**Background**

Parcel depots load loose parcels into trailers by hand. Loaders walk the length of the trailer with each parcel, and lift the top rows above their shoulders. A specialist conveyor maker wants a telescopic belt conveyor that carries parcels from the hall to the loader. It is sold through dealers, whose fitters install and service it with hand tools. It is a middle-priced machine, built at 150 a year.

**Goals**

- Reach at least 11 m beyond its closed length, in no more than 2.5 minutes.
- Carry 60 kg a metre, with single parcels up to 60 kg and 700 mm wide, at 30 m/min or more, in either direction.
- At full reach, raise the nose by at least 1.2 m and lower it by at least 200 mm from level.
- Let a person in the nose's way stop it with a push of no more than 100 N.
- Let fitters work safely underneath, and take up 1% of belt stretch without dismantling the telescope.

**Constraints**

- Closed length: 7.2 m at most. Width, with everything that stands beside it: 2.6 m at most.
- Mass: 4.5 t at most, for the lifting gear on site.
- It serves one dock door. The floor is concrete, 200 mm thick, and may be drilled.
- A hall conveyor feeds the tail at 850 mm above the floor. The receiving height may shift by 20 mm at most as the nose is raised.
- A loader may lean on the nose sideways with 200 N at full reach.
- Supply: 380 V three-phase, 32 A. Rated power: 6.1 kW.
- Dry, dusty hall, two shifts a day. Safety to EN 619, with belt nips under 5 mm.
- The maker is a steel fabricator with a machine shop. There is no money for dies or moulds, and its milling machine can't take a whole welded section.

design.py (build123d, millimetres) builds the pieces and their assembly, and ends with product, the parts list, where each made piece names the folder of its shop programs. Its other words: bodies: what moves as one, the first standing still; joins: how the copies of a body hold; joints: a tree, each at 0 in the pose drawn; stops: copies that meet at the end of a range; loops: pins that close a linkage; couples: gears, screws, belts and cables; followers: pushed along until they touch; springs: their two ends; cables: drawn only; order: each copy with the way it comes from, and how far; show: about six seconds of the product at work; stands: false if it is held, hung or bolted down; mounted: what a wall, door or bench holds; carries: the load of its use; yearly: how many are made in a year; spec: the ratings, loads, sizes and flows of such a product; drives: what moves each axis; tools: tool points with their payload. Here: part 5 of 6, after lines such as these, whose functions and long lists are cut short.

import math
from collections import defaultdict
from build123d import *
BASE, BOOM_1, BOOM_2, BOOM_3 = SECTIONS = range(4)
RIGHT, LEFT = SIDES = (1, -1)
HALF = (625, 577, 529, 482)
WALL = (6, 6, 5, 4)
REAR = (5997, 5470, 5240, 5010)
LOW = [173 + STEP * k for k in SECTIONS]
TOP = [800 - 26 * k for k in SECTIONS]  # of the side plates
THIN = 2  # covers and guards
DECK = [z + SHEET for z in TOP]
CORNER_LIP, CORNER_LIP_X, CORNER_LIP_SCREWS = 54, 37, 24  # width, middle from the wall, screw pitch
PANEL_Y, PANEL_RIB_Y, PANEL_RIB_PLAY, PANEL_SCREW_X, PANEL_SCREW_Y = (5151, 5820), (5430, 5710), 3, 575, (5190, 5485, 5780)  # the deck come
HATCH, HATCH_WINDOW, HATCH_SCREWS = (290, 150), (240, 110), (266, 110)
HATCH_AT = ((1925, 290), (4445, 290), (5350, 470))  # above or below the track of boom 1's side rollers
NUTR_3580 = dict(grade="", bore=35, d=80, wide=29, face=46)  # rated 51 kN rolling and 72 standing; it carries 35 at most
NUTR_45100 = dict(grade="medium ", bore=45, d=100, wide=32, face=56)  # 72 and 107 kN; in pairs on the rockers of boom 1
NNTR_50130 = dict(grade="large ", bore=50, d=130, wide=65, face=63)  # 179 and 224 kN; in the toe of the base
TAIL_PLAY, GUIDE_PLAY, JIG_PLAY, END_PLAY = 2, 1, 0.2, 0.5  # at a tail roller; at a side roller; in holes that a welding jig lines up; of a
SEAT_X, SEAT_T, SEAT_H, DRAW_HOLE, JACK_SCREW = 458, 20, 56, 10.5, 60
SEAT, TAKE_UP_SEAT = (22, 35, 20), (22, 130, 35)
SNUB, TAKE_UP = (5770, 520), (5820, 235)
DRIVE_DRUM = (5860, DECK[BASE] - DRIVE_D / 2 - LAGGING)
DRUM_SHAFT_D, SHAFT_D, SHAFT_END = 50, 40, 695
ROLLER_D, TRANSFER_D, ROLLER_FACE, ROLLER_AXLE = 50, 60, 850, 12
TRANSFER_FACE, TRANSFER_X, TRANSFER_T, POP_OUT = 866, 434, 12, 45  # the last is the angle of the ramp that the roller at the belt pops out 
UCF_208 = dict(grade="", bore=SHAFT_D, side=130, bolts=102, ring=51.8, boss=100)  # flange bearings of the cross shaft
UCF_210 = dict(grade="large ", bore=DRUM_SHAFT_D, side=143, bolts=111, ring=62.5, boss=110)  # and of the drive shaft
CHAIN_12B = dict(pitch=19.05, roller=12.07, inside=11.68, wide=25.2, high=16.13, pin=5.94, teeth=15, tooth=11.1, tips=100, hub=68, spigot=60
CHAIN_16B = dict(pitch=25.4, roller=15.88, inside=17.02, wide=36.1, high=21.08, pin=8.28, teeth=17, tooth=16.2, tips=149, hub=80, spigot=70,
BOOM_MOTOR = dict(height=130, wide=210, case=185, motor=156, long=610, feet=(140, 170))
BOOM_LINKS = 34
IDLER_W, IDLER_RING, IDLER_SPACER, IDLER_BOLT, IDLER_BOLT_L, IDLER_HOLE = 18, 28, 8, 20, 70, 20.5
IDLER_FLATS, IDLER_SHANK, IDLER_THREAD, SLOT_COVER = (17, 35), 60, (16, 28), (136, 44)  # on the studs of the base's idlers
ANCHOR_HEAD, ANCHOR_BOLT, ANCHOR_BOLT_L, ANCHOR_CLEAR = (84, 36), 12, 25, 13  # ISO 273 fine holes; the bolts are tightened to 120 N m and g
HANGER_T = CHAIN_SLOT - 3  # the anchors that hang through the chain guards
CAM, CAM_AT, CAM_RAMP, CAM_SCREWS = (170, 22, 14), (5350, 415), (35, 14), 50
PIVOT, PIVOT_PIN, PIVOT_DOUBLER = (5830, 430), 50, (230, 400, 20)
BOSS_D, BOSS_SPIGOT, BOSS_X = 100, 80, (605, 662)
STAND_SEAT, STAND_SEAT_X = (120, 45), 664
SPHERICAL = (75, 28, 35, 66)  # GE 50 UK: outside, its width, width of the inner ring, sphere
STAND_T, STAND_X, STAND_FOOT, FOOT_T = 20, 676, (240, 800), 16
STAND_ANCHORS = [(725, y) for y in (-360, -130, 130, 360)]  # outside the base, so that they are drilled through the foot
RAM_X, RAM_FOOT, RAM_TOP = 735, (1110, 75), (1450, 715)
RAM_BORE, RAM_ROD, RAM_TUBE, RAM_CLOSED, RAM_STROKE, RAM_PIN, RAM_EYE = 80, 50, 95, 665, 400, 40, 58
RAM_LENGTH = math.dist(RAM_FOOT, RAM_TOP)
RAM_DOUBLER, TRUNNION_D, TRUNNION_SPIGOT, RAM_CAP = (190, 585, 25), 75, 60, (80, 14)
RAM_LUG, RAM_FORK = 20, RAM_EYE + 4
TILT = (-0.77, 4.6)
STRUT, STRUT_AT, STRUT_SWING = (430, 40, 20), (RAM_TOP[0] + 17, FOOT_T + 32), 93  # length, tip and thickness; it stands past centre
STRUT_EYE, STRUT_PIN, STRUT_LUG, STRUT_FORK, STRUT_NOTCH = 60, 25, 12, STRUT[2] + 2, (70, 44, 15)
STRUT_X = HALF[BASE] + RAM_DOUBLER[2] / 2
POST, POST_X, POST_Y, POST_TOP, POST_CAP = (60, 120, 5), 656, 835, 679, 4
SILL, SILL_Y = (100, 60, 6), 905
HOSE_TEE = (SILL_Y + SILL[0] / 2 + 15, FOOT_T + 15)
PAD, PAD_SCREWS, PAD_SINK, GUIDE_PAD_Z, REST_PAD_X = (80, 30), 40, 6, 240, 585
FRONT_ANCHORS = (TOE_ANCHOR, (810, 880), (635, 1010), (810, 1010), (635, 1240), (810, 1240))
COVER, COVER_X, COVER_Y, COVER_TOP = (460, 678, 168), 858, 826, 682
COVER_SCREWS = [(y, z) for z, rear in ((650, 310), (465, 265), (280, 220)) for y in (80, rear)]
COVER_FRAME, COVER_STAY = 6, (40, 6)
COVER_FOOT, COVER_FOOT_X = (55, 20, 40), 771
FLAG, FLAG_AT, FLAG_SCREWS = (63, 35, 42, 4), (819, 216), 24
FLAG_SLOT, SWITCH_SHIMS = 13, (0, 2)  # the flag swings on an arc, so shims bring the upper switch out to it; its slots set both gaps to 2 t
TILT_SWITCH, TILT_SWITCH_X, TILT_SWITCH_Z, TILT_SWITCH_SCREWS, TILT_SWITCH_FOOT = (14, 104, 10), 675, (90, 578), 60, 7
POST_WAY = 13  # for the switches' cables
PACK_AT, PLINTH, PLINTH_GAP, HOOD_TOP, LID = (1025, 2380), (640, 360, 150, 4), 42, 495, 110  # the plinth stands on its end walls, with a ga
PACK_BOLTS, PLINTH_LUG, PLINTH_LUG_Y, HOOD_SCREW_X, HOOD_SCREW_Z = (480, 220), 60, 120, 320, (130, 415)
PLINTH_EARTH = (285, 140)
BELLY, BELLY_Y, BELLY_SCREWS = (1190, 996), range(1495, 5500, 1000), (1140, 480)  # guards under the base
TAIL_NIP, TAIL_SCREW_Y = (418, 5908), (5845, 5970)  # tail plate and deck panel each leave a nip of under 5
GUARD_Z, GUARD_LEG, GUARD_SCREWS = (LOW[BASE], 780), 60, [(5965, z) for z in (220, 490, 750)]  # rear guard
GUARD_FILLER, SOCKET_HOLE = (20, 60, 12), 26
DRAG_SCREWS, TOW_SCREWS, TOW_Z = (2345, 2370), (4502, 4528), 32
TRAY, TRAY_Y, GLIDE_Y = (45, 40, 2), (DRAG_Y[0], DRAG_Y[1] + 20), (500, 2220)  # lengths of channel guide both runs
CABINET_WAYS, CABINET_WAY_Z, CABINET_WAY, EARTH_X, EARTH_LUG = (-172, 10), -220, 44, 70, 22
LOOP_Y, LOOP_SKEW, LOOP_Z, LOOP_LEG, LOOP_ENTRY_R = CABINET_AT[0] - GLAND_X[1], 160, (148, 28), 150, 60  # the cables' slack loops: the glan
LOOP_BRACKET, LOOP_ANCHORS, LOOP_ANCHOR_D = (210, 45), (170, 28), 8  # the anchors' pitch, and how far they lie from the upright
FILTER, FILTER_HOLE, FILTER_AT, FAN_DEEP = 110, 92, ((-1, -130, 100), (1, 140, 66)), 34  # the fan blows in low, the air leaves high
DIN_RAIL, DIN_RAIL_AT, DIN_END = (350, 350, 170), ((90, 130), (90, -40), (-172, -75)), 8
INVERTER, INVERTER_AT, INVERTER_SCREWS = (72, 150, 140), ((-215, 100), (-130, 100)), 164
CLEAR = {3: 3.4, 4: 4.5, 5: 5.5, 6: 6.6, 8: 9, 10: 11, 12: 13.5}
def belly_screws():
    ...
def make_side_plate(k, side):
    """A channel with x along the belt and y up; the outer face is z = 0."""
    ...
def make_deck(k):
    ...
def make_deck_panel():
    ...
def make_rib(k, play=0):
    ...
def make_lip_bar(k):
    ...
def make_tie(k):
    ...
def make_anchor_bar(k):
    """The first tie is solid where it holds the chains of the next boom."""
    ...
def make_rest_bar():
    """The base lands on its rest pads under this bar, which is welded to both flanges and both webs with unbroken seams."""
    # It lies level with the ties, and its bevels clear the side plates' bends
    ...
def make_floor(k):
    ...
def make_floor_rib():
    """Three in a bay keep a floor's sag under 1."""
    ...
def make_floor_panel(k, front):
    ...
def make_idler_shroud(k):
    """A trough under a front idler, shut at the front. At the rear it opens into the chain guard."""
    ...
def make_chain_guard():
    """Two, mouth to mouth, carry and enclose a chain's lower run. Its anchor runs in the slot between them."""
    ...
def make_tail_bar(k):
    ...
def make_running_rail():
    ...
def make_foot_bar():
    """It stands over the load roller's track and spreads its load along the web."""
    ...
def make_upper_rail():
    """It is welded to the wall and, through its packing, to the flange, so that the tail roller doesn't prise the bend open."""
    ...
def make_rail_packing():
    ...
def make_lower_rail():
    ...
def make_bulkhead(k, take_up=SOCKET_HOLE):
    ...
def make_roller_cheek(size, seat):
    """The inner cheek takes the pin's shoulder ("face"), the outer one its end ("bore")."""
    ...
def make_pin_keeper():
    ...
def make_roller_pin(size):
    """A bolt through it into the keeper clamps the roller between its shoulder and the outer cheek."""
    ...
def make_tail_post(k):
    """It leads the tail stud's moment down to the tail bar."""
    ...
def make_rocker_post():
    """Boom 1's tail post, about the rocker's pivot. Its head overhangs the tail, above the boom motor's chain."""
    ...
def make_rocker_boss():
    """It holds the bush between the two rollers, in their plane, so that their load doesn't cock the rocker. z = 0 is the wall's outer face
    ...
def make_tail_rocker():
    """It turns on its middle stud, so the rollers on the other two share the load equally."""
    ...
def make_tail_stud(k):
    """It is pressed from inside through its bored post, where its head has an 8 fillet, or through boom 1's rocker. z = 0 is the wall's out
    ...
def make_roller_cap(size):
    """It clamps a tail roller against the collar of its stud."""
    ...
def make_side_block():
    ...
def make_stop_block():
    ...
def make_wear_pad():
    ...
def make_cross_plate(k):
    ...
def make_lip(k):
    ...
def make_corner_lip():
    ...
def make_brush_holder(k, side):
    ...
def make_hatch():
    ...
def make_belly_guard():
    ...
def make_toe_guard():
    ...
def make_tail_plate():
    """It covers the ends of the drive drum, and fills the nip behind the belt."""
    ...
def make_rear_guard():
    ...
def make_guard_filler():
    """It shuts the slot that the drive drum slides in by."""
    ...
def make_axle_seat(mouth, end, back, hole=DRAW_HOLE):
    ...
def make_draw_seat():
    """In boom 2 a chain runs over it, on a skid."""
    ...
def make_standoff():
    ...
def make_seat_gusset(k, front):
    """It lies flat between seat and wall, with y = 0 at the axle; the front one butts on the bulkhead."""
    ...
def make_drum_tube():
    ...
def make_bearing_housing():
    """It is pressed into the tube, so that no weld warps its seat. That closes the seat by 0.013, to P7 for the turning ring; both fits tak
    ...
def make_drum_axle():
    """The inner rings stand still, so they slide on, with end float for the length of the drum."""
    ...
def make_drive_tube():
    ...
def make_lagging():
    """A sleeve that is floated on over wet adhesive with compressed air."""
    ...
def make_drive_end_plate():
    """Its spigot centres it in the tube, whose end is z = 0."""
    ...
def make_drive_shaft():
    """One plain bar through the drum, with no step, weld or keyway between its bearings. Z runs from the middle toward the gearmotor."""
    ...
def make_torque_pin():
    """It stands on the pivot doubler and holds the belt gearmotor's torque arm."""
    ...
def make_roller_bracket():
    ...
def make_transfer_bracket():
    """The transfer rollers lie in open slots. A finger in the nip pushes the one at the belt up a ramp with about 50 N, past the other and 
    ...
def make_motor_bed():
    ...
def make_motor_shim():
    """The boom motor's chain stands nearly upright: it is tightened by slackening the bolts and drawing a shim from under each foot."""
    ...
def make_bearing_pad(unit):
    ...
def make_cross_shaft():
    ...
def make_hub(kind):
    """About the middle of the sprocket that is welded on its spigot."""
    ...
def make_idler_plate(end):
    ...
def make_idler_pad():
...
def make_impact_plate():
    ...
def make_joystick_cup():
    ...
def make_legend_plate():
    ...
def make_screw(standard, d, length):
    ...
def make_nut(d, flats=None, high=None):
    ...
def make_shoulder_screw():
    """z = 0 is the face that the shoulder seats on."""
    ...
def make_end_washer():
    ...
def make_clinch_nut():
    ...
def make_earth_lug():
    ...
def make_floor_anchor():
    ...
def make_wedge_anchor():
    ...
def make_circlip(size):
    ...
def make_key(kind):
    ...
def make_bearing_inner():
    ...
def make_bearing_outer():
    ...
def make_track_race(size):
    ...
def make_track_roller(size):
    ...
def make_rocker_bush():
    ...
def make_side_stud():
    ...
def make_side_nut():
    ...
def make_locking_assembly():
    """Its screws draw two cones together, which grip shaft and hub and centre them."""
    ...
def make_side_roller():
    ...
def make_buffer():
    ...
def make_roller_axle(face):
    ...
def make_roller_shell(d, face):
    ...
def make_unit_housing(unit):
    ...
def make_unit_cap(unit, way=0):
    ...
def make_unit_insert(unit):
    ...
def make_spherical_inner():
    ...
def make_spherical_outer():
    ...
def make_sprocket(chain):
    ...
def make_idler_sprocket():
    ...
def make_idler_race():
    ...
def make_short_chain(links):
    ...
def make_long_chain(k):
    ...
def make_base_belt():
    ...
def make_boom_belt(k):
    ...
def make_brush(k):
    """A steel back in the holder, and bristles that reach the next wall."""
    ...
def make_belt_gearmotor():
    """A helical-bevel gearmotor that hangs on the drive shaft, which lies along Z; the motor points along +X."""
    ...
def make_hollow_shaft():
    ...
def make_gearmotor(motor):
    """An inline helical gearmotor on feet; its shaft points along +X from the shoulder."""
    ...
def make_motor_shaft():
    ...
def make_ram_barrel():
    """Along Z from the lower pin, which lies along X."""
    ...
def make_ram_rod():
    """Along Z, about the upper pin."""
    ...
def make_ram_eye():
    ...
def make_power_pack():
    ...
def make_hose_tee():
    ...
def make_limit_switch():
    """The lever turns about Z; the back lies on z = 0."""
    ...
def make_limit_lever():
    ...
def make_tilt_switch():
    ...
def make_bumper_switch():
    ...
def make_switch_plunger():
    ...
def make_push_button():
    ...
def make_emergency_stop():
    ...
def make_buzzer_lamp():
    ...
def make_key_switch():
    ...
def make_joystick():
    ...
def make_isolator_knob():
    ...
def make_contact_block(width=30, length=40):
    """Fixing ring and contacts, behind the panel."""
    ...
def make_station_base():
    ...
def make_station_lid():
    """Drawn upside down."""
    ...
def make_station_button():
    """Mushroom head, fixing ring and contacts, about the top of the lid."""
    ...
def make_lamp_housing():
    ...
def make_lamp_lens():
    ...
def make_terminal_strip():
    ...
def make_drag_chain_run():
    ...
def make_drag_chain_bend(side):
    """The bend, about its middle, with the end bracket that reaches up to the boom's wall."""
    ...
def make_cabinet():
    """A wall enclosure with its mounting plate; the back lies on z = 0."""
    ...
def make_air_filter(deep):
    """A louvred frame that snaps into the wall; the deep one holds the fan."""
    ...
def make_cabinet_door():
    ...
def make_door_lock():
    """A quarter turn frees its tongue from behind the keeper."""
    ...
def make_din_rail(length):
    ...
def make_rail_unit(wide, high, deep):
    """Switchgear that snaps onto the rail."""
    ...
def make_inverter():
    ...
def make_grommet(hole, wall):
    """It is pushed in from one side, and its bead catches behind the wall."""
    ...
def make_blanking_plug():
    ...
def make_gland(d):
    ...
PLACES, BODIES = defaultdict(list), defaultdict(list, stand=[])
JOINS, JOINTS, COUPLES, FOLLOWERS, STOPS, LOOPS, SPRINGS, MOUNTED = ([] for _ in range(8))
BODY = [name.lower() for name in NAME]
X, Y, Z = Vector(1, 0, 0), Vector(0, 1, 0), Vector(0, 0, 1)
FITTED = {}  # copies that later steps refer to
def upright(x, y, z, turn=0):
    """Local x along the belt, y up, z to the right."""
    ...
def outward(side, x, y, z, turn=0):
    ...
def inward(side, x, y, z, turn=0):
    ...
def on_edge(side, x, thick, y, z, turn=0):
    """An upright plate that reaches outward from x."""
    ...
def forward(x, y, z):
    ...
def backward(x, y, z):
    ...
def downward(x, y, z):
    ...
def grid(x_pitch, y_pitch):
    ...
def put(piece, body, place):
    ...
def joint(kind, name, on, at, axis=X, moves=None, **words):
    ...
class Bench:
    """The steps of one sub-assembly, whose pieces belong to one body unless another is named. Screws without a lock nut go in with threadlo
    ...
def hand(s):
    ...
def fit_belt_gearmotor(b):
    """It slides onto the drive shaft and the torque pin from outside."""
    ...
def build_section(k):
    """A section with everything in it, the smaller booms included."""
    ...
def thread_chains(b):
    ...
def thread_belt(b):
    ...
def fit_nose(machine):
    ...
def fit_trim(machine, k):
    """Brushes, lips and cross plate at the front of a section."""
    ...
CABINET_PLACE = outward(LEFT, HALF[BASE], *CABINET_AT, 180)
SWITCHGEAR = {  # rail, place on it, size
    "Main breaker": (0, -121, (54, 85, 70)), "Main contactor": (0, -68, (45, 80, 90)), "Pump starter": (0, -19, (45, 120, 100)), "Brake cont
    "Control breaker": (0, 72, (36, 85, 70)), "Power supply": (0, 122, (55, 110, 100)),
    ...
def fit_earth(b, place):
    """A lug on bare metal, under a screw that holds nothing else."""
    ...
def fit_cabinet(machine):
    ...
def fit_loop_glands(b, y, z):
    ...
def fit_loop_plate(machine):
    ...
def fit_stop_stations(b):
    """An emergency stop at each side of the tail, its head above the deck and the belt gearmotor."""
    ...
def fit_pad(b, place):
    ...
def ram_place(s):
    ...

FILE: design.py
def fit_outside(b):
    for s in SIDES:
        boom = b.on(BODY[BOOM_1])
        cam = boom.fit("Switch cam", on_edge(s, HALF[BOOM_1], CAM[2], *CAM_AT), Z * 3, X * s * 150)
        boom.screw("Pad screw", [outward(s, HALF[BOOM_1] + CAM[2], CAM_AT[0], CAM_AT[1] + CAM[1] / 2) * at for at in grid(CAM_SCREWS, 0)], 100)
        FOLLOWERS.extend({"joint": name, "between": [lever, cam], "toward": -1} for name, lever in FITTED["levers", s])
        for at in HATCH_AT:
            b.fit("Hatch", outward(s, HALF[BASE], *at), X * s * 250)
        b.screw("Hatch screw", [outward(s, HALF[BASE] + THIN, *at) * screw for at in HATCH_AT for screw in grid(*HATCH_SCREWS)])
        fit_pad(b, outward(s, HALF[BASE], SILL_Y, GUIDE_PAD_Z))
        foot = ram_place(s)
        barrel = joint("hinge", f"{hand(s)} ram", "stand", foot.position, range=[-3, 9])
        rod = joint("slide", f"{hand(s)} ram rod", barrel, foot.position, foot.z_axis.direction, range=[RAM_CLOSED - RAM_LENGTH, RAM_CLOSED + RAM_STROKE - RAM_LENGTH])
        LOOPS.append({"between": [rod, b.body], "at": (s * RAM_X, *RAM_TOP), "axis": X})
        b.step([put("Ram barrel", barrel, foot), *[put(piece, rod, foot * Pos(0, 0, RAM_LENGTH)) for piece in ("Ram rod", "Ram eye")]], X * s * 200)
        cap = outward(s, RAM_X + RAM_EYE / 2 + 0.25, *RAM_TOP)
        b.fit("Ram cap", cap, X * s * 100)
        b.screw("Ram cap screw", [cap * Pos(0, 0, RAM_CAP[1])])
    b.fit("Tilt flag", Pos(HALF[BASE], *FLAG_AT), X * 200)
    b.screw("Cover screw", [outward(RIGHT, HALF[BASE] + FLAG[3], FLAG_AT[0] - FLAG[1] + 11, FLAG_AT[1]) * at for at in grid(0, FLAG_SCREWS)])
    for piece, y in [("Toe guard", 0)] + [("Belly guard", y) for y in BELLY_Y]:
        b.fit(piece, Pos(0, y, LOW[BASE] - THIN), -Z * 50)
    b.screw("Hatch screw", [downward(s * BELLY_SCREWS[0] / 2, y, LOW[BASE] - THIN) for s in SIDES for y in belly_screws()])
    b.fit("Tail plate", Pos(0, 0, TOP[BASE]), Z * 50)
    b.screw("Lip screw", [Pos(s * (HALF[BASE] - CORNER_LIP_X), y, DECK[BASE]) for s in SIDES for y in TAIL_SCREW_Y])
    guard = Bench("rear guard", b.body)
    sheet = guard.fit("Rear guard", Pos(0, REAR[BASE]))
    for s in SIDES:
        guard.fit("Guard filler", outward(s, HALF[BASE] + THIN + GUARD_FILLER[2] / 2, REAR[BASE] - GUARD_LEG + GUARD_FILLER[0] / 2, DRIVE_DRUM[1]), X * s * 50, weld=sheet)
        guard.fit("Blanking plug", backward(s * (SEAT_X + SEAT_T / 2), REAR[BASE] + 2 * THIN, TAKE_UP[1]), Y * 20, snap=sheet)
    b.take(guard, Y * 150)
    for s in SIDES:
        b.screw("Hatch screw", [outward(s, HALF[BASE] + THIN, *at) for at in GUARD_SCREWS])


def anchor_down(b, feet, places):
    b.screw("Floor anchor", [Pos(x, y) for x, y in places])
    MOUNTED.extend(feet + b.steps[-1]["put"])


def build_stands(site):
    b = Bench("front stand", site.body)
    sill, feet = b.fit("Sill", upright(0, SILL_Y, FOOT_T + SILL[1] / 2)), []
    b.fit("Hose tee", Pos(0, *HOSE_TEE), Y * 100, weld=sill)
    for s in SIDES:
        x, frame_x = s * (POST_X + POST[0] / 2), COVER_X - THIN - COVER_FRAME
        feet.append(b.fit("Front foot", Pos(s * POST_X, POST_Y, FOOT_T / 2) * Rot(0, 90 - 90 * s, 0), -Z * 50, weld=sill))
        post = b.fit("Guide post", Pos(x, POST_Y + POST[1] / 2) * Rot(0, 0, 90 - 90 * s), Z * 100, weld=[feet[-1], sill])
        b.fit("Post cap", Pos(x, POST_Y + POST[1] / 2, POST_TOP - POST_CAP), Z * 50, weld=post)
        for dx in (RAM_FORK / 2, -RAM_FORK / 2 - RAM_LUG):
            b.fit("Ram lug", on_edge(s, RAM_X + dx, RAM_LUG, *RAM_FOOT), Z * 700, weld=feet[-1])
        for dx in (STRUT_FORK / 2, -STRUT_FORK / 2 - STRUT_LUG):
            b.fit("Strut lug", on_edge(s, STRUT_X + dx, STRUT_LUG, *STRUT_AT), Z * 100, weld=feet[-1])
        frame = b.fit("Cover frame", on_edge(s, frame_x, COVER_FRAME, COVER_Y, 0), X * s * 50, weld=feet[-1])
        b.fit("Cover stay", upright(s * (frame_x + POST_X + POST[0]) / 2, SILL_Y + 20, 560), Z * 200, weld=[post, frame])
    b.fit("Post grommet", backward(TILT_SWITCH_X, POST_Y + POST[1], TILT_SWITCH_Z[0]), Y * 20, Z * 700)
    site.take(b)
    anchor_down(site, feet, [(s * x, y) for s in SIDES for x, y in FRONT_ANCHORS])
    for s, foot in zip(SIDES, feet):
        fit_pad(site, Pos(s * REST_PAD_X, SILL_Y, FOOT_T + SILL[1]) * Rot(0, 0, 90))
        fit_strut(site, s, foot)


def fit_loop_bracket(site):
    """It is measured off from the front stand and anchored before the body is lowered over it."""
    b, place = Bench("loop bracket", site.body), Pos(-HALF[BASE], LOOP_Y - LOOP_SKEW) * Rot(0, 0, 90)
    bracket = b.fit("Loop bracket", place)
    fit_loop_glands(b, LOOP_Y - LOOP_SKEW, LOOP_Z[1])
    site.take(b, Z * 100)
    site.screw("Wedge anchor", [place * Pos(0, LOOP_ANCHORS[1]) * at for at in grid(LOOP_ANCHORS[0], 0)])
    MOUNTED.extend([bracket, *site.steps[-1]["put"]])


def fit_strut(b, s, foot):
    name = joint("hinge", f"{hand(s)} safety strut", b.body, (s * STRUT_X, *STRUT_AT), range=[0, STRUT_SWING], after={"tilt": TILT[1]}, holds_by="hand")
    strut = b.fit("Safety strut", on_edge(s, STRUT_X - STRUT[2] / 2, STRUT[2], *STRUT_AT), Z * 100, body=name)
    STOPS.extend({"joint": name, "at": at, "between": [strut, foot]} for at in (0, STRUT_SWING))
    span = STRUT_FORK / 2 + STRUT_LUG
    pin = b.fit("Strut pin", inward(s, STRUT_X + span, *STRUT_AT), X * s * 100)
    b.fit("Torque circlip", inward(s, STRUT_X - span - END_PLAY, *STRUT_AT), -X * s * 100, snap=pin)


def fit_rear_stands(machine):
    """They are pinned to the base while its rear is open and anchored only when it stands, so they take their places from it."""
    for s in SIDES:
        b = Bench(f"{hand(s)} rear stand", "stand")
        foot = FITTED["rear foot", s] = b.fit("Rear foot", Pos(s * STAND_X, PIVOT[0]) * Rot(0, 0, 90 - 90 * s))
        plate = b.fit("Stand upright", on_edge(s, STAND_X, STAND_T, *PIVOT), Z * 50, weld=foot)
        b.fit("Stand gusset", forward(s * (STAND_X + STAND_T), PIVOT[0], FOOT_T) * Rot(0, 90 - 90 * s, 0), X * s * 200, weld=[foot, plate])
        seat = b.fit("Shaft seat", outward(s, STAND_SEAT_X, *PIVOT), -X * s * 100, weld=plate)  # it is bored once the stand is welded
        outer, _ = b.unit([("Pivot bearing outer ring", b.body), ("Pivot bearing inner ring", machine.body)], upright(s * (BOSS_X[1] + 0.2 + SPHERICAL[2] / 2), *PIVOT), -X * s * 100)
        JOINS.append([outer, seat, "press"])
        machine.take(b, X * s * 400)
        pin = machine.fit("Pivot pin", inward(s, BOSS_X[1] + 0.2 + SPHERICAL[2], *PIVOT), X * s * 300)
        machine.fit("Pivot circlip", inward(s, BOSS_X[0] - 0.2, *PIVOT), -X * s * 20, Y * 300, snap=pin)

def install(site, machine):
    site.take(machine, Z * 900)
    joint("hinge", "tilt", site.body, (0, *PIVOT), -X, moves=machine.body, range=TILT)
    for s in SIDES:
        anchor_down(site, [FITTED["rear foot", s]], [(s * x, PIVOT[0] + y) for x, y in STAND_ANCHORS])
        span = RAM_FORK / 2 + RAM_LUG
        pin = site.fit("Ram pin", outward(s, RAM_X - span, *RAM_FOOT), -X * s * 250, Y * 900, X * s * 600)
        site.fit("Ram circlip", outward(s, RAM_X + span + END_PLAY, *RAM_FOOT), X * s * 150, snap=pin)
        cover = Bench(f"{hand(s)} post cover", site.body)
        sheet = cover.fit(f"Post cover {hand(s)}", upright(s * COVER_X, COVER_Y, 0))
        cover.fit("Cover foot", Pos(s * COVER_FOOT_X, COVER_Y) * Rot(0, 0, 180), -Y * 50, weld=sheet)
        site.take(cover, X * s * 400)
        site.screw("Hatch screw", [outward(s, COVER_X, COVER_Y + y, z) for y, z in COVER_SCREWS])
    fit_belt_gearmotor(site.on(machine.body))
    for z, shims in zip(TILT_SWITCH_Z, SWITCH_SHIMS):
        for i in range(shims):
            site.fit("Switch shim", forward(TILT_SWITCH_X, POST_Y - i * THIN, z), -Y * 20, Z * 20)
        place = forward(TILT_SWITCH_X, POST_Y - shims * THIN, z)
        site.fit("Tilt switch", place, -Y * 20, Z * 20)
        site.screw("Tilt switch screw", [place * at * Pos(0, 0, TILT_SWITCH_FOOT) for at in grid(0, TILT_SWITCH_SCREWS)])
    b, place = Bench("power pack", site.body), Pos(*PACK_AT)
    plinth = b.fit("Plinth", place * downward(0, 0, PLINTH[2]))
    anchors = [(PACK_AT[0] + s * (PLINTH[0] + PLINTH_LUG) / 2, PACK_AT[1] + s * PLINTH_LUG_Y) for s in SIDES]
    lugs = [b.fit("Plinth lug", Pos(*at), -Z * 50, weld=plinth) for at in anchors]
    b.fit("Power pack", place * Pos(0, 0, PLINTH[2]), Z * 50)
    b.screw("Pack bolt", [place * at * Pos(0, 0, PLINTH[2] + 5) for at in grid(*PACK_BOLTS)])
    b.screw("Pack nut", [place * at * downward(0, 0, PLINTH[2] - PLINTH[3]) for at in grid(*PACK_BOLTS)], 150)
    fit_earth(b, place * Pos(*PLINTH_EARTH, PLINTH[2]) * Rot(0, 0, -90))
    b.screw("Earth nut", [place * downward(*PLINTH_EARTH, PLINTH[2] - PLINTH[3])], 150)
    ends = [place * Rot(0, 0, turn) for turn in (0, 180)]
    for name, end in zip(("rear", "front"), ends):
        hood = Bench(f"{name} hood wall", b.body)
        hood.clinch(hood.fit("Hood wall", end), [end * forward(s * HOOD_SCREW_X / 2, PLINTH[1] / 2, HOOD_SCREW_Z[1]) for s in SIDES])
        b.take(hood, end.y_axis.direction * 350)
        b.screw("Panel screw", [end * backward(s * HOOD_SCREW_X / 2, PLINTH[1] / 2 + THIN, HOOD_SCREW_Z[0]) for s in SIDES])
    b.fit("Hood lid", place * downward(0, 0, HOOD_TOP), Z * 150)
    for end in ends:
        b.screw("Panel screw", [end * backward(s * HOOD_SCREW_X / 2, PLINTH[1] / 2 + 2 * THIN, HOOD_SCREW_Z[1]) for s in SIDES])
    site.take(b, X * 300)
    anchor_down(site, lugs, anchors)


machine, site = build_section(BASE), Bench("", "stand")
for section in (BOOM_2, BOOM_1, BASE):
    fit_trim(machine, section)
thread_chains(machine)
thread_belt(machine)
fit_nose(machine)
fit_rear_stands(machine)
fit_outside(machine)
fit_loop_plate(machine)
fit_cabinet(machine)
fit_stop_stations(machine)
build_stands(site)
fit_loop_bracket(site)
install(site, machine)


def placed(name, piece):
    return [place * piece for place in PLACES[name]]


if __name__ == "__main__":
    assembly = Compound(children=[
        *placed("Base side right", make_side_plate(BASE, RIGHT)),  # Base side right
        *placed("Base side left", make_side_plate(BASE, LEFT)),  # Base side left
        *placed("Base deck", make_deck(BASE)),  # Base deck
        *placed("Deck panel", make_deck_panel()),  # Deck panel
        *placed("Panel rib", make_rib(BASE, PANEL_RIB_PLAY)),  # Panel rib
        *placed("Base rib", make_rib(BASE)),  # Base rib
        *placed("Base tie", make_tie(BASE)),  # Base tie
        *placed("Base anchor bar", make_anchor_bar(BASE)),  # Base anchor bar
        *placed("Rest bar", make_rest_bar()),  # Rest bar
        *placed("Base lip bar", make_lip_bar(BASE)),  # Base lip bar
        *placed("Base bulkhead", make_bulkhead(BASE)),  # Base bulkhead
        *placed("Base inner bulkhead", make_bulkhead(BASE, CLEAR[12])),  # Base inner bulkhead
        *placed("Base front gusset", make_seat_gusset(BASE, True)),  # Base front gusset
        *placed("Base cross plate", make_cross_plate(BASE)),  # Base cross plate
        *placed("Base lip", make_lip(BASE)),  # Base lip
        *placed("Base brush holder right", make_brush_holder(BASE, RIGHT)),  # Base brush holder right
        *placed("Base brush holder left", make_brush_holder(BASE, LEFT)),  # Base brush holder left
        *placed("Base brush", make_brush(BASE)),  # Base brush
        *placed("Boom 1 side right", make_side_plate(BOOM_1, RIGHT)),  # Boom 1 side right
        *placed("Boom 1 side left", make_side_plate(BOOM_1, LEFT)),  # Boom 1 side left
        *placed("Boom 1 deck", make_deck(BOOM_1)),  # Boom 1 deck
        *placed("Boom 1 rib", make_rib(BOOM_1)),  # Boom 1 rib
        *placed("Boom 1 tie", make_tie(BOOM_1)),  # Boom 1 tie
        *placed("Boom 1 floor", make_floor(BOOM_1)),  # Boom 1 floor
        *placed("Boom 1 front panel", make_floor_panel(BOOM_1, True)),  # Boom 1 front panel
        *placed("Boom 1 idler shroud", make_idler_shroud(BOOM_1)),  # Boom 1 idler shroud
        *placed("Boom 1 middle panel", make_floor_panel(BOOM_1, False)),  # Boom 1 middle panel
        *placed("Boom 1 anchor bar", make_anchor_bar(BOOM_1)),  # Boom 1 anchor bar
        *placed("Boom 1 tail bar", make_tail_bar(BOOM_1)),  # Boom 1 tail bar
        *placed("Boom 1 tail post", make_rocker_post()),  # Boom 1 tail post
        *placed("Rocker boss", make_rocker_boss()),  # Rocker boss
        *placed("Tail rocker", make_tail_rocker()),  # Tail rocker
        *placed("Boom 1 tail stud", make_tail_stud(BOOM_1)),  # Boom 1 tail stud
        *placed("Boom 1 rear gusset", make_seat_gusset(BOOM_1, False)),  # Boom 1 rear gusset
        *placed("Boom 1 lip bar", make_lip_bar(BOOM_1)),  # Boom 1 lip bar
        *placed("Boom 1 bulkhead", make_bulkhead(BOOM_1)),  # Boom 1 bulkhead
        *placed("Boom 1 front gusset", make_seat_gusset(BOOM_1, True)),  # Boom 1 front gusset
        *placed("Boom 1 cross plate", make_cross_plate(BOOM_1)),  # Boom 1 cross plate
        *placed("Boom 1 lip", make_lip(BOOM_1)),  # Boom 1 lip
        *placed("Boom 1 brush holder right", make_brush_holder(BOOM_1, RIGHT)),  # Boom 1 brush holder right
        *placed("Boom 1 brush holder left", make_brush_holder(BOOM_1, LEFT)),  # Boom 1 brush holder left
        *placed("Boom 1 brush", make_brush(BOOM_1)),  # Boom 1 brush
        *placed("Boom 2 side right", make_side_plate(BOOM_2, RIGHT)),  # Boom 2 side right
        *placed("Boom 2 side left", make_side_plate(BOOM_2, LEFT)),  # Boom 2 side left
        *placed("Boom 2 deck", make_deck(BOOM_2)),  # Boom 2 deck
        *placed("Boom 2 rib", make_rib(BOOM_2)),  # Boom 2 rib
        *placed("Boom 2 tie", make_tie(BOOM_2)),  # Boom 2 tie
        *placed("Boom 2 floor", make_floor(BOOM_2)),  # Boom 2 floor
        *placed("Boom 2 front panel", make_floor_panel(BOOM_2, True)),  # Boom 2 front panel
        *placed("Boom 2 idler shroud", make_idler_shroud(BOOM_2)),  # Boom 2 idler shroud
        *placed("Boom 2 middle panel", make_floor_panel(BOOM_2, False)),  # Boom 2 middle panel
        *placed("Boom 2 tail bar", make_tail_bar(BOOM_2)),  # Boom 2 tail bar
        *placed("Boom 2 tail post", make_tail_post(BOOM_2)),  # Boom 2 tail post
        *placed("Boom 2 tail stud", make_tail_stud(BOOM_2)),  # Boom 2 tail stud
        *placed("Boom 2 rear gusset", make_seat_gusset(BOOM_2, False)),  # Boom 2 rear gusset
        *placed("Boom 2 lip bar", make_lip_bar(BOOM_2)),  # Boom 2 lip bar
        *placed("Boom 2 bulkhead", make_bulkhead(BOOM_2)),  # Boom 2 bulkhead
        *placed("Boom 2 front gusset", make_seat_gusset(BOOM_2, True)),  # Boom 2 front gusset
        *placed("Boom 2 cross plate", make_cross_plate(BOOM_2)),  # Boom 2 cross plate
        *placed("Boom 2 lip", make_lip(BOOM_2)),  # Boom 2 lip
        *placed("Boom 2 brush holder right", make_brush_holder(BOOM_2, RIGHT)),  # Boom 2 brush holder right
        *placed("Boom 2 brush holder left", make_brush_holder(BOOM_2, LEFT)),  # Boom 2 brush holder left
        *placed("Boom 2 brush", make_brush(BOOM_2)),  # Boom 2 brush
        *placed("Boom 3 side right", make_side_plate(BOOM_3, RIGHT)),  # Boom 3 side right
        *placed("Boom 3 side left", make_side_plate(BOOM_3, LEFT)),  # Boom 3 side left
        *placed("Boom 3 deck", make_deck(BOOM_3)),  # Boom 3 deck
        *placed("Boom 3 rib", make_rib(BOOM_3)),  # Boom 3 rib
        *placed("Boom 3 tie", make_tie(BOOM_3)),  # Boom 3 tie
        *placed("Boom 3 floor", make_floor(BOOM_3)),  # Boom 3 floor
        *placed("Boom 3 front panel", make_floor_panel(BOOM_3, True)),  # Boom 3 front panel
        *placed("Boom 3 middle panel", make_floor_panel(BOOM_3, False)),  # Boom 3 middle panel
        *placed("Boom 3 tail bar", make_tail_bar(BOOM_3)),  # Boom 3 tail bar
        *placed("Boom 3 tail post", make_tail_post(BOOM_3)),  # Boom 3 tail post
        *placed("Boom 3 tail stud", make_tail_stud(BOOM_3)),  # Boom 3 tail stud
        *placed("Running rail", make_running_rail()),  # Running rail
        *placed("Foot bar", make_foot_bar()),  # Foot bar
        *placed("Floor rib", make_floor_rib()),  # Floor rib
        *placed("Upper rail", make_upper_rail()),  # Upper rail
        *placed("Rail packing", make_rail_packing()),  # Rail packing
        *placed("Lower rail", make_lower_rail()),  # Lower rail
        *placed("Roller cheek", make_roller_cheek(NUTR_3580, "bore")),  # Roller cheek
        *placed("Inner cheek", make_roller_cheek(NUTR_3580, "face")),  # Inner cheek
        *placed("Large roller cheek", make_roller_cheek(NNTR_50130, "bore")),  # Large roller cheek
        *placed("Large inner cheek", make_roller_cheek(NNTR_50130, "face")),  # Large inner cheek
        *placed("Pin keeper", make_pin_keeper()),  # Pin keeper
        *placed("Roller pin", make_roller_pin(NUTR_3580)),  # Roller pin
        *placed("Large roller pin", make_roller_pin(NNTR_50130)),  # Large roller pin
        *placed("Standoff", make_standoff()),  # Standoff
        *placed("Roller cap", make_roller_cap(NUTR_3580)),  # Roller cap
        *placed("Medium roller cap", make_roller_cap(NUTR_45100)),  # Medium roller cap
        *placed("Side roller block", make_side_block()),  # Side roller block
        *placed("Stop block", make_stop_block()),  # Stop block
        *placed("Wear pad", make_wear_pad()),  # Wear pad
        *placed("Corner lip", make_corner_lip()),  # Corner lip
        *placed("Hatch", make_hatch()),  # Hatch
        *placed("Rear guard", make_rear_guard()),  # Rear guard
        *placed("Belly guard", make_belly_guard()),  # Belly guard
        *placed("Guard filler", make_guard_filler()),  # Guard filler
        *placed("Toe guard", make_toe_guard()),  # Toe guard
        *placed("Tail plate", make_tail_plate()),  # Tail plate
        *placed("Draw seat", make_draw_seat()),  # Draw seat
        *placed("Jack seat", make_axle_seat(*SEAT, 10)),  # Jack seat
        *placed("Take-up seat", make_axle_seat(*TAKE_UP_SEAT)),  # Take-up seat
        *placed("Drum tube", make_drum_tube()),  # Drum tube
        *placed("Bearing housing", make_bearing_housing()),  # Bearing housing
        *placed("Drum axle", make_drum_axle()),  # Drum axle
        *placed("Drive tube", make_drive_tube()),  # Drive tube
        *placed("Lagging", make_lagging()),  # Lagging
        *placed("Drive end plate", make_drive_end_plate()),  # Drive end plate
        *placed("Drive shaft", make_drive_shaft()),  # Drive shaft
        *placed("Torque pin", make_torque_pin()),  # Torque pin
        *placed("Roller bracket", make_roller_bracket()),  # Roller bracket
        *placed("Transfer bracket", make_transfer_bracket()),  # Transfer bracket
        *placed("Motor bed", make_motor_bed()),  # Motor bed
        *placed("Bearing pad", make_bearing_pad(UCF_208)),  # Bearing pad
        *placed("Large bearing pad", make_bearing_pad(UCF_210)),  # Large bearing pad
        *placed("Cross shaft", make_cross_shaft()),  # Cross shaft
        *placed("Motor hub", make_hub("Motor")),  # Motor hub
        *placed("Driven hub", make_hub("Driven")),  # Driven hub
        *placed("Boom hub", make_hub("Boom")),  # Boom hub
        *placed("Motor shim", make_motor_shim()),  # Motor shim
        *placed("Idler plate", make_idler_plate("rear")),  # Idler plate
        *placed("Long idler plate", make_idler_plate("front")),  # Long idler plate
        *placed("Idler pad", make_idler_pad()),  # Idler pad
        *placed("Idler stud", make_idler_stud()),  # Idler stud
        *placed("Idler slide", make_idler_slide()),  # Idler slide
        *placed("Idler leg", make_idler_leg()),  # Idler leg
        *placed("Chain skid", make_chain_skid()),  # Chain skid
        *placed("Skid stool", make_skid_stool()),  # Skid stool
        *placed("Chain guard", make_chain_guard()),  # Chain guard
        *placed("Idler spacer", make_idler_spacer()),  # Idler spacer
        *placed("Short idler spacer", make_idler_spacer(IDLER_SPACER - THIN)),  # Short idler spacer
        *placed("Slot cover", make_slot_cover()),  # Slot cover
        *placed("Anchor lug", make_anchor_lug()),  # Anchor lug
        *placed("Chain anchor", make_chain_anchor()),  # Chain anchor
        *placed("Hanging anchor", make_chain_anchor(HANGER_T)),  # Hanging anchor
        *placed("Switch cam", make_switch_cam()),  # Switch cam
        *placed("Drag chain tray", make_chain_tray(*TRAY_Y, DRAG_SCREWS)),  # Drag chain tray
        *placed("Glide tray", make_chain_tray(*GLIDE_Y)),  # Glide tray
        *placed("Ram doubler", make_ram_doubler()),  # Ram doubler
        *placed("Ram trunnion", make_trunnion()),  # Ram trunnion
        *placed("Ram cap", make_ram_cap()),  # Ram cap
        *placed("Ram lug", make_ram_lug()),  # Ram lug
        *placed("Ram pin", make_ram_pin()),  # Ram pin
        *placed("Safety strut", make_safety_strut()),  # Safety strut
        *placed("Strut lug", make_strut_lug()),  # Strut lug
        *placed("Strut pin", make_strut_pin()),  # Strut pin
        *placed("Pivot doubler", make_pivot_doubler()),  # Pivot doubler
        *placed("Pivot boss", make_pivot_boss()),  # Pivot boss
        *placed("Pivot pin", make_pivot_pin()),  # Pivot pin
        *placed("Shaft seat", make_shaft_seat()),  # Shaft seat
        *placed("Stand upright", make_stand_upright()),  # Stand upright
        *placed("Stand gusset", make_stand_gusset()),  # Stand gusset
        *placed("Rear foot", make_rear_foot()),  # Rear foot
        *placed("Front foot", make_front_foot()),  # Front foot
        *placed("Sill", make_sill()),  # Sill
        *placed("Guide post", make_guide_post()),  # Guide post
        *placed("Post cap", make_post_cap()),  # Post cap
        *placed("Nylon pad", make_pad()),  # Nylon pad
        *placed("Cover frame", make_cover_frame()),  # Cover frame
        *placed("Cover stay", make_cover_stay()),  # Cover stay
        *placed("Post cover right", make_post_cover(RIGHT)),  # Post cover right
        *placed("Post cover left", make_post_cover(LEFT)),  # Post cover left
        *placed("Cover foot", make_cover_foot()),  # Cover foot
        *placed("Tilt flag", make_tilt_flag()),  # Tilt flag
        *placed("Switch shim", make_switch_shim()),  # Switch shim
        *placed("Station shelf", make_station_shelf()),  # Station shelf
        *placed("Loop plate", make_loop_plate()),  # Loop plate
        *placed("Loop bracket", make_loop_bracket()),  # Loop bracket
        *placed("Plinth", make_plinth()),  # Plinth
        *placed("Plinth lug", make_plinth_lug()),  # Plinth lug
        *placed("Hood wall", make_hood_wall()),  # Hood wall
        *placed("Hood lid", make_hood_lid()),  # Hood lid
        *placed("Face tab", make_face_tab()),  # Face tab
        *placed("Nose floor", make_nose_floor()),  # Nose floor
        *placed("Nose bar", make_nose_bar()),  # Nose bar
        *placed("Face plate", make_face_plate()),  # Face plate
        *placed("Bumper housing", make_bumper_housing()),  # Bumper housing
        *placed("Bumper", make_bumper()),  # Bumper
        *placed("Spring stud", make_spring_stud()),  # Spring stud
        *placed("Switch stud", make_switch_stud()),  # Switch stud
        *placed("Switch shelf", make_switch_shelf()),  # Switch shelf
        *placed("Guide pin", make_guide_pin()),  # Guide pin
        *placed("Bumper spring", make_bumper_spring()),  # Bumper spring
        *placed("Button guard", make_button_guard()),  # Button guard
        *placed("Guard rib", make_guard_rib()),  # Guard rib
        *placed("Impact plate", make_impact_plate()),  # Impact plate
        *placed("Joystick cup", make_joystick_cup()),  # Joystick cup
        *placed("Legend plate", make_legend_plate()),  # Legend plate
        *placed("Draw bolt", make_screw("ISO4017", 10, 70)),  # Draw bolt
        *placed("Take-up bolt", make_screw("ISO4017", 10, 180)),  # Take-up bolt
        *placed("Jack screw", make_screw("ISO4017", 10, 60)),  # Jack screw
        *placed("Long jack screw", make_screw("ISO4017", 10, 90)),  # Long jack screw
        *placed("Roller bolt", make_screw("ISO4017", 10, 80)),  # Roller bolt
        *placed("Large roller bolt", make_screw("ISO4017", 10, 110)),  # Large roller bolt
        *placed("Roller cap screw", make_screw("ISO10642", 8, 20)),  # Roller cap screw
        *placed("Pack bolt", make_screw("ISO4762", 8, 20)),  # Pack bolt
        *placed("Anchor bolt", make_screw("ISO4017", ANCHOR_BOLT, ANCHOR_BOLT_L)),  # Anchor bolt
        *placed("Strip screw", make_screw("ISO4762", 4, 14)),  # Strip screw
        *placed("Flange unit bolt", make_screw("ISO4017", 14, 30)),  # Flange unit bolt
        *placed("Motor bolt", make_screw("ISO4017", 12, 35)),  # Motor bolt
        *placed("Stop screw", make_screw("ISO10642", 6, 16)),  # Stop screw
        *placed("Ram cap screw", make_screw("ISO10642", 8, 25)),  # Ram cap screw
        *placed("Pad bolt", make_screw("ISO10642", 6, 30)),  # Pad bolt
        *placed("Lip screw", make_screw("ISO10642", 4, 8)),  # Lip screw
        *placed("Cup screw", make_screw("ISO10642", 4, 16)),  # Cup screw
        *placed("Switch screw", make_screw("ISO7380", 6, 16)),  # Switch screw
        *placed("Cover screw", make_screw("ISO7380", 6, 10)),  # Cover screw
        *placed("Hatch screw", make_screw("ISO7380", 6, 8)),  # Hatch screw
        *placed("Pad screw", make_screw("ISO7380", 6, 20)),  # Pad screw
        *placed("Brush screw", make_screw("ISO7380", 5, 8)),  # Brush screw
        *placed("Tilt switch screw", make_screw("ISO7380", 4, 16)),  # Tilt switch screw
        *placed("Bracket screw", make_screw("ISO7380", 4, 8)),  # Bracket screw
        *placed("Panel screw", make_screw("ISO7380", 4, 6)),  # Panel screw
        *placed("Lamp screw", make_screw("ISO7380", 3, 6)),  # Lamp screw
        *placed("Set screw", make_screw("ISO4026", 8, 10)),  # Set screw
        *placed("Pack nut", make_nut(8)),  # Pack nut
        *placed("Lock nut", make_nut(10)),  # Lock nut
        *placed("Idler nut", make_nut(IDLER_BOLT)),  # Idler nut
        *placed("Stud nut", make_nut(IDLER_THREAD[0])),  # Stud nut
        *placed("Earth nut", make_nut(6)),  # Earth nut
        *placed("Clinch nut", make_clinch_nut()),  # Clinch nut
        *placed("Bearing inner ring", make_bearing_inner()),  # Bearing inner ring
        *placed("Bearing outer ring", make_bearing_outer()),  # Bearing outer ring
        *placed("Floor anchor", make_floor_anchor()),  # Floor anchor
        *placed("Wedge anchor", make_wedge_anchor()),  # Wedge anchor
        *placed("Axle circlip", make_circlip(30)),  # Axle circlip
        *placed("Torque circlip", make_circlip(25)),  # Torque circlip
        *placed("Ram circlip", make_circlip(40)),  # Ram circlip
        *placed("Pivot circlip", make_circlip(50)),  # Pivot circlip
        *placed("Motor key", make_key("Motor")),  # Motor key
        *placed("Driven key", make_key("Driven")),  # Driven key
        *placed("Boom key", make_key("Boom")),  # Boom key
        *placed("Drum key", make_key("Drum")),  # Drum key
        *placed("Locking assembly", make_locking_assembly()),  # Locking assembly
        *placed("Idler bolt", make_screw("ISO4014", IDLER_BOLT, IDLER_BOLT_L)),  # Idler bolt
        *placed("Shoulder screw", make_shoulder_screw()),  # Shoulder screw
        *placed("Shaft end washer", make_end_washer()),  # Shaft end washer
        *placed("Earth lug", make_earth_lug()),  # Earth lug
        *placed("Track roller race", make_track_race(NUTR_3580)),  # Track roller race
        *placed("Track roller", make_track_roller(NUTR_3580)),  # Track roller
        *placed("Medium track roller race", make_track_race(NUTR_45100)),  # Medium track roller race
        *placed("Medium track roller", make_track_roller(NUTR_45100)),  # Medium track roller
        *placed("Large track roller race", make_track_race(NNTR_50130)),  # Large track roller race
        *placed("Large track roller", make_track_roller(NNTR_50130)),  # Large track roller
        *placed("Rocker bush", make_rocker_bush()),  # Rocker bush
        *placed("Side roller stud", make_side_stud()),  # Side roller stud
        *placed("Side roller", make_side_roller()),  # Side roller
        *placed("Side roller nut", make_side_nut()),  # Side roller nut
        *placed("Buffer", make_buffer()),  # Buffer
        *placed("Return roller axle", make_roller_axle(ROLLER_FACE)),  # Return roller axle
        *placed("Return roller", make_roller_shell(ROLLER_D, ROLLER_FACE)),  # Return roller
        *placed("Transfer roller axle", make_roller_axle(TRANSFER_FACE)),  # Transfer roller axle
        *placed("Transfer roller", make_roller_shell(TRANSFER_D, TRANSFER_FACE)),  # Transfer roller
        *placed("Flange unit housing", make_unit_housing(UCF_208)),  # Flange unit housing
        *placed("Large flange unit housing", make_unit_housing(UCF_210)),  # Large flange unit housing
        *placed("Flange unit insert", make_unit_insert(UCF_208)),  # Flange unit insert
        *placed("Large flange unit insert", make_unit_insert(UCF_210)),  # Large flange unit insert
        *placed("Flange unit cap", make_unit_cap(UCF_208)),  # Flange unit cap
        *placed("Large flange unit cap", make_unit_cap(UCF_210)),  # Large flange unit cap
        *placed("Open bearing cap", make_unit_cap(UCF_210, DRUM_SHAFT_D + 2)),  # Open bearing cap
        *placed("Pivot bearing inner ring", make_spherical_inner()),  # Pivot bearing inner ring
        *placed("Pivot bearing outer ring", make_spherical_outer()),  # Pivot bearing outer ring
        *placed("Primary sprocket", make_sprocket(CHAIN_16B)),  # Primary sprocket
        *placed("Boom sprocket", make_sprocket(CHAIN_12B)),  # Boom sprocket
        *placed("Idler race", make_idler_race()),  # Idler race
        *placed("Idler sprocket", make_idler_sprocket()),  # Idler sprocket
        *placed("Boom motor chain", make_short_chain(BOOM_LINKS)),  # Boom motor chain
        *placed("Base chain", make_long_chain(BASE)),  # Base chain
        *placed("Boom 1 chain", make_long_chain(BOOM_1)),  # Boom 1 chain
        *placed("Boom 2 chain", make_long_chain(BOOM_2)),  # Boom 2 chain
        *placed("Belt in base", make_base_belt()),  # Belt in base
        *placed("Belt in boom 1", make_boom_belt(BOOM_1)),  # Belt in boom 1
        *placed("Belt in boom 2", make_boom_belt(BOOM_2)),  # Belt in boom 2
        *placed("Belt in boom 3", make_boom_belt(BOOM_3)),  # Belt in boom 3
        *placed("Belt gearmotor", make_belt_gearmotor()),  # Belt gearmotor
        *placed("Belt gearmotor shaft", make_hollow_shaft()),  # Belt gearmotor shaft

        *placed("Boom gearmotor", make_gearmotor(BOOM_MOTOR)),  # Boom gearmotor
        *placed("Boom gearmotor shaft", make_motor_shaft()),  # Boom gearmotor shaft
        *placed("Ram barrel", make_ram_barrel()),  # Ram barrel
        *placed("Ram rod", make_ram_rod()),  # Ram rod
        *placed("Ram eye", make_ram_eye()),  # Ram eye
        *placed("Power pack", make_power_pack()),  # Power pack
        *placed("Hose tee", make_hose_tee()),  # Hose tee
        *placed("Limit switch", make_limit_switch()),  # Limit switch
        *placed("Limit switch lever", make_limit_lever()),  # Limit switch lever
        *placed("Tilt switch", make_tilt_switch()),  # Tilt switch
        *placed("Bumper switch", make_bumper_switch()),  # Bumper switch
        *placed("Bumper switch plunger", make_switch_plunger()),  # Bumper switch plunger
        *placed("Bumper switch nut", make_nut(12, 14, 3)),  # Bumper switch nut
        *placed("Emergency stop", make_emergency_stop()),  # Emergency stop
        *placed("Stop station base", make_station_base()),  # Stop station base
        *placed("Stop station lid", make_station_lid()),  # Stop station lid
        *placed("Stop station button", make_station_button()),  # Stop station button
        *placed("Light button", make_push_button()),  # Light button
        *placed("Stop button", make_push_button()),  # Stop button
        *placed("Run button", make_push_button()),  # Run button
        *placed("Buzzer lamp", make_buzzer_lamp()),  # Buzzer lamp
        *placed("Override key", make_key_switch()),  # Override key
        *placed("Joystick", make_joystick()),  # Joystick
        *placed("Isolator knob", make_isolator_knob()),  # Isolator knob
        *placed("Contact block", make_contact_block()),  # Contact block
        *placed("Joystick contacts", make_contact_block(40, 60)),  # Joystick contacts
        *placed("Isolator", make_contact_block(58, 58)),  # Isolator
        *placed("Lamp housing", make_lamp_housing()),  # Lamp housing
        *placed("Lamp LED lens", make_lamp_lens()),  # Lamp LED lens
        *placed("Nose terminal strip", make_terminal_strip()),  # Nose terminal strip
        *placed("Drag chain run", make_drag_chain_run()),  # Drag chain run
        *placed("Drag chain bend right", make_drag_chain_bend(RIGHT)),  # Drag chain bend right
        *placed("Drag chain bend left", make_drag_chain_bend(LEFT)),  # Drag chain bend left
        *placed("Cabinet", make_cabinet()),  # Cabinet
        *placed("Cabinet door", make_cabinet_door()),  # Cabinet door
        *placed("Door lock", make_door_lock()),  # Door lock
        *placed("Blanking plug", make_blanking_plug()),  # Blanking plug
        *placed("Post grommet", make_grommet(POST_WAY, POST[2])),  # Post grommet
        *placed("Wall grommet", make_grommet(POST_WAY, WALL[BASE])),  # Wall grommet
        *placed("Grommet", make_grommet(CABINET_WAY, WALL[BASE] + THIN)),  # Grommet
        *placed("DIN rail", make_din_rail(DIN_RAIL[0])),  # DIN rail
        *placed("Short DIN rail", make_din_rail(DIN_RAIL[2])),  # Short DIN rail
        *placed("Belt inverter", make_inverter()),  # Belt inverter
        *placed("Boom inverter", make_inverter()),  # Boom inverter
        *placed("Main breaker", make_rail_unit(*SWITCHGEAR["Main breaker"][2])),  # Main breaker
        *placed("Belt breaker", make_rail_unit(*SWITCHGEAR["Belt breaker"][2])),  # Belt breaker
        *placed("Boom breaker", make_rail_unit(*SWITCHGEAR["Boom breaker"][2])),  # Boom breaker
        *placed("Control breaker", make_rail_unit(*SWITCHGEAR["Control breaker"][2])),  # Control breaker
        *placed("Main contactor", make_rail_unit(*SWITCHGEAR["Main contactor"][2])),  # Main contactor
        *placed("Pump starter", make_rail_unit(*SWITCHGEAR["Pump starter"][2])),  # Pump starter
        *placed("Brake contactor", make_rail_unit(*SWITCHGEAR["Brake contactor"][2])),  # Brake contactor
        *placed("Brake rectifier", make_rail_unit(*SWITCHGEAR["Brake rectifier"][2])),  # Brake rectifier
        *placed("Power supply", make_rail_unit(*SWITCHGEAR["Power supply"][2])),  # Power supply
        *placed("Controller", make_rail_unit(*SWITCHGEAR["Controller"][2])),  # Controller
        *placed("Safety relay", make_rail_unit(*SWITCHGEAR["Safety relay"][2])),  # Safety relay
        *placed("Bumper relay", make_rail_unit(*SWITCHGEAR["Bumper relay"][2])),  # Bumper relay
        *placed("Back-off relay", make_rail_unit(*SWITCHGEAR["Back-off relay"][2])),  # Back-off relay
        *placed("Cabinet terminals", make_rail_unit(*SWITCHGEAR["Cabinet terminals"][2])),  # Cabinet terminals
        *placed("Gland M25", make_gland(25)),  # Gland M25
        *placed("Gland nut M25", make_nut(25, 32, 6)),  # Gland nut M25
        *placed("Gland M16", make_gland(16)),  # Gland M16
        *placed("Gland nut M16", make_nut(16, 22, 6)),  # Gland nut M16
        *placed("Filter fan", make_air_filter(FAN_DEEP)),  # Filter fan
        *placed("Outlet filter", make_air_filter(14)),  # Outlet filter
    ])


# ================================================================ the product
def made(material, finish):
    return {"material": material, "finish": finish}


def bought(name, grams, finish="steel", material="steel", **words):
    return {"bought": name, "grams": grams, "finish": finish, "material": material, **words}


def thread(male, d, pitch, start, end):
    return {"male": male, "d": d, "pitch": pitch, "from": [0, 0, start], "to": [0, 0, end]}


def tapped(d, pitch, depth, places):
    return [{"male": False, "d": d, "pitch": pitch, "from": place.position, "to": (place * Pos(0, 0, -depth)).position} for place in places]


S235, S355, DC01, C45, SS304, ACETAL = "mild steel S235", "structural steel S355", "steel DC01", "steel C45", "stainless steel 304", "acetal (POM)"
CRMO, WEAR_STEEL = "alloy steel 42CrMo4", "wear steel 450 HB"  # both come from the mill quenched and tempered
BLUE, YELLOW, GREY, BLACK, MOTOR_GREY, ZINC, BELT_GREY = "#0b32a8 paint", "#f5d81c paint", "#5a7078 paint", "#15191a paint", "#56707f paint", "zinc steel", "#77736f rubber"
DECK_GREY = "#97958e paint"  # zinc-rich epoxy; the belt keeps its own track bright
BARREL, FIXING_RING = [thread(True, 22, 1.5, 0, -14)], [thread(False, 22, 1.5, 0, -16)]
BELT = "conveyor belt, 2-ply PVC, 800 x 3 mm, 12 N/mm at 1%, 40 m, laced endless"
BELT_DRIVE = "helical-bevel gear motor 380 V 3 kW, 30:1, 48 rpm, 570 N m, hollow shaft 50, torque arm with rubber bush"
BOOM_DRIVE = "helical gear motor 380 V 0.75 kW with 10 N m spring brake, coil 170 V DC, and hand release, 129:1, 11 rpm, 620 N m"
RAM = "hydraulic cylinder 80/50 x 400, single-acting, hose-burst valve, bronze-bushed eyes for 40 and 50 mm pins, 180 bar"
TRACK_ROLLER, MEDIUM_ROLLER = ("yoke track roller bearing NUTR {bore}{d}, {bore} x {d} x {wide}".format(**size) for size in (NUTR_3580, NUTR_45100))
LARGE_ROLLER = "yoke track roller bearing NNTR {bore} x {d} x {wide}, sealed".format(**NNTR_50130)
SIDE_ROLLER, DRUM_BEARING = "cam follower bearing KRE 32 with eccentric collar, stud M12 x 1.5", "sealed spherical roller bearing 22206-2RS, clearance C3, 30 x 62 x 25"
RETURN_ROLLER, TRANSFER_ROLLER = (f"conveyor roller {d} x {face}, galvanised, ball bearings, axle 12" for d, face in ((ROLLER_D, ROLLER_FACE), (TRANSFER_D, TRANSFER_FACE)))
FLANGE_UNIT, LARGE_UNIT = (f"four-bolt flange bearing, series {200 + d // 5}, bore {d}, grub-screw insert" for d in (SHAFT_D, DRUM_SHAFT_D))
PIVOT_BEARING = "spherical plain bearing GE 50 UK-2RS, maintenance-free"
IDLER = "idler sprocket 12B-1, 15 teeth, with sealed needle bearing NA 4904, bore 20"
LIMIT_SWITCH, BUMPER_SWITCH = "limit switch with roller lever, 1 NO + 1 NC, 24 V 3 A", "roller plunger switch, panel mount M12, 2 NC with positive opening, 24 V 3 A"
LAMP, DRAG_CHAIN = "recessed LED lamp 24 V 6 W, stainless rim 66 mm", "drag chain 36 x 16, radius 33, 2.4 m, with end brackets"
ENCLOSURE = "wall enclosure 600 x 500 x 220 with door, its earth strap and mounting plate, IP54"
PARALLEL_KEY = "round-ended key {} x {} x {} to DIN 6885"
STOP_STATION = "emergency stop station 68 x 68, 40 mm head, 2 NC, 24 V 3 A, entry M16"


def cable(d, *corners, finish="black rubber"):
    """Straight runs between corners (body, x, y, z), with bends of a little over three diameters, or of the radius that a corner adds."""
    points = [Vector(*corner[1:4]) for corner in corners]
    runs = [(b - a).normalized() for a, b in zip(points, points[1:])]
    through = [[corners[0][0], points[0], runs[0]]]
    for corner, point, u, v in zip(corners[1:], points[1:], runs, runs[1:]):
        setback = (corner[4] if len(corner) > 4 else 3.3 * d) * math.tan(math.radians(u.get_angle(v)) / 2)
        if point - u * setback != through[-1][1]:
            through.append([corner[0], point - u * setback, u])
        through.append([corner[0], point + v * setback, v])
    return {"d": d, "finish": finish, "through": through + [[corners[-1][0], points[-1], runs[-1]]]}


def on(body, *points):
    return [(body, *point) for point in points]


def in_cabinet(*points):
    return on(BODY[BASE], *[(CABINET_PLACE * Pos(*point)).position for point in points])


def terminal(piece, end, shift=0):
    """A place on the top (1) or the underside (-1) of a unit in the cabinet."""
    if piece not in SWITCHGEAR:
        x, y = INVERTER_AT[piece == "Boom inverter"]
        return x + shift, y + end * INVERTER[1] / 2
    rail, x, size = SWITCHGEAR[piece]
    return DIN_RAIL_AT[rail][0] + x + shift, DIN_RAIL_AT[rail][1] + end * size[1] / 2
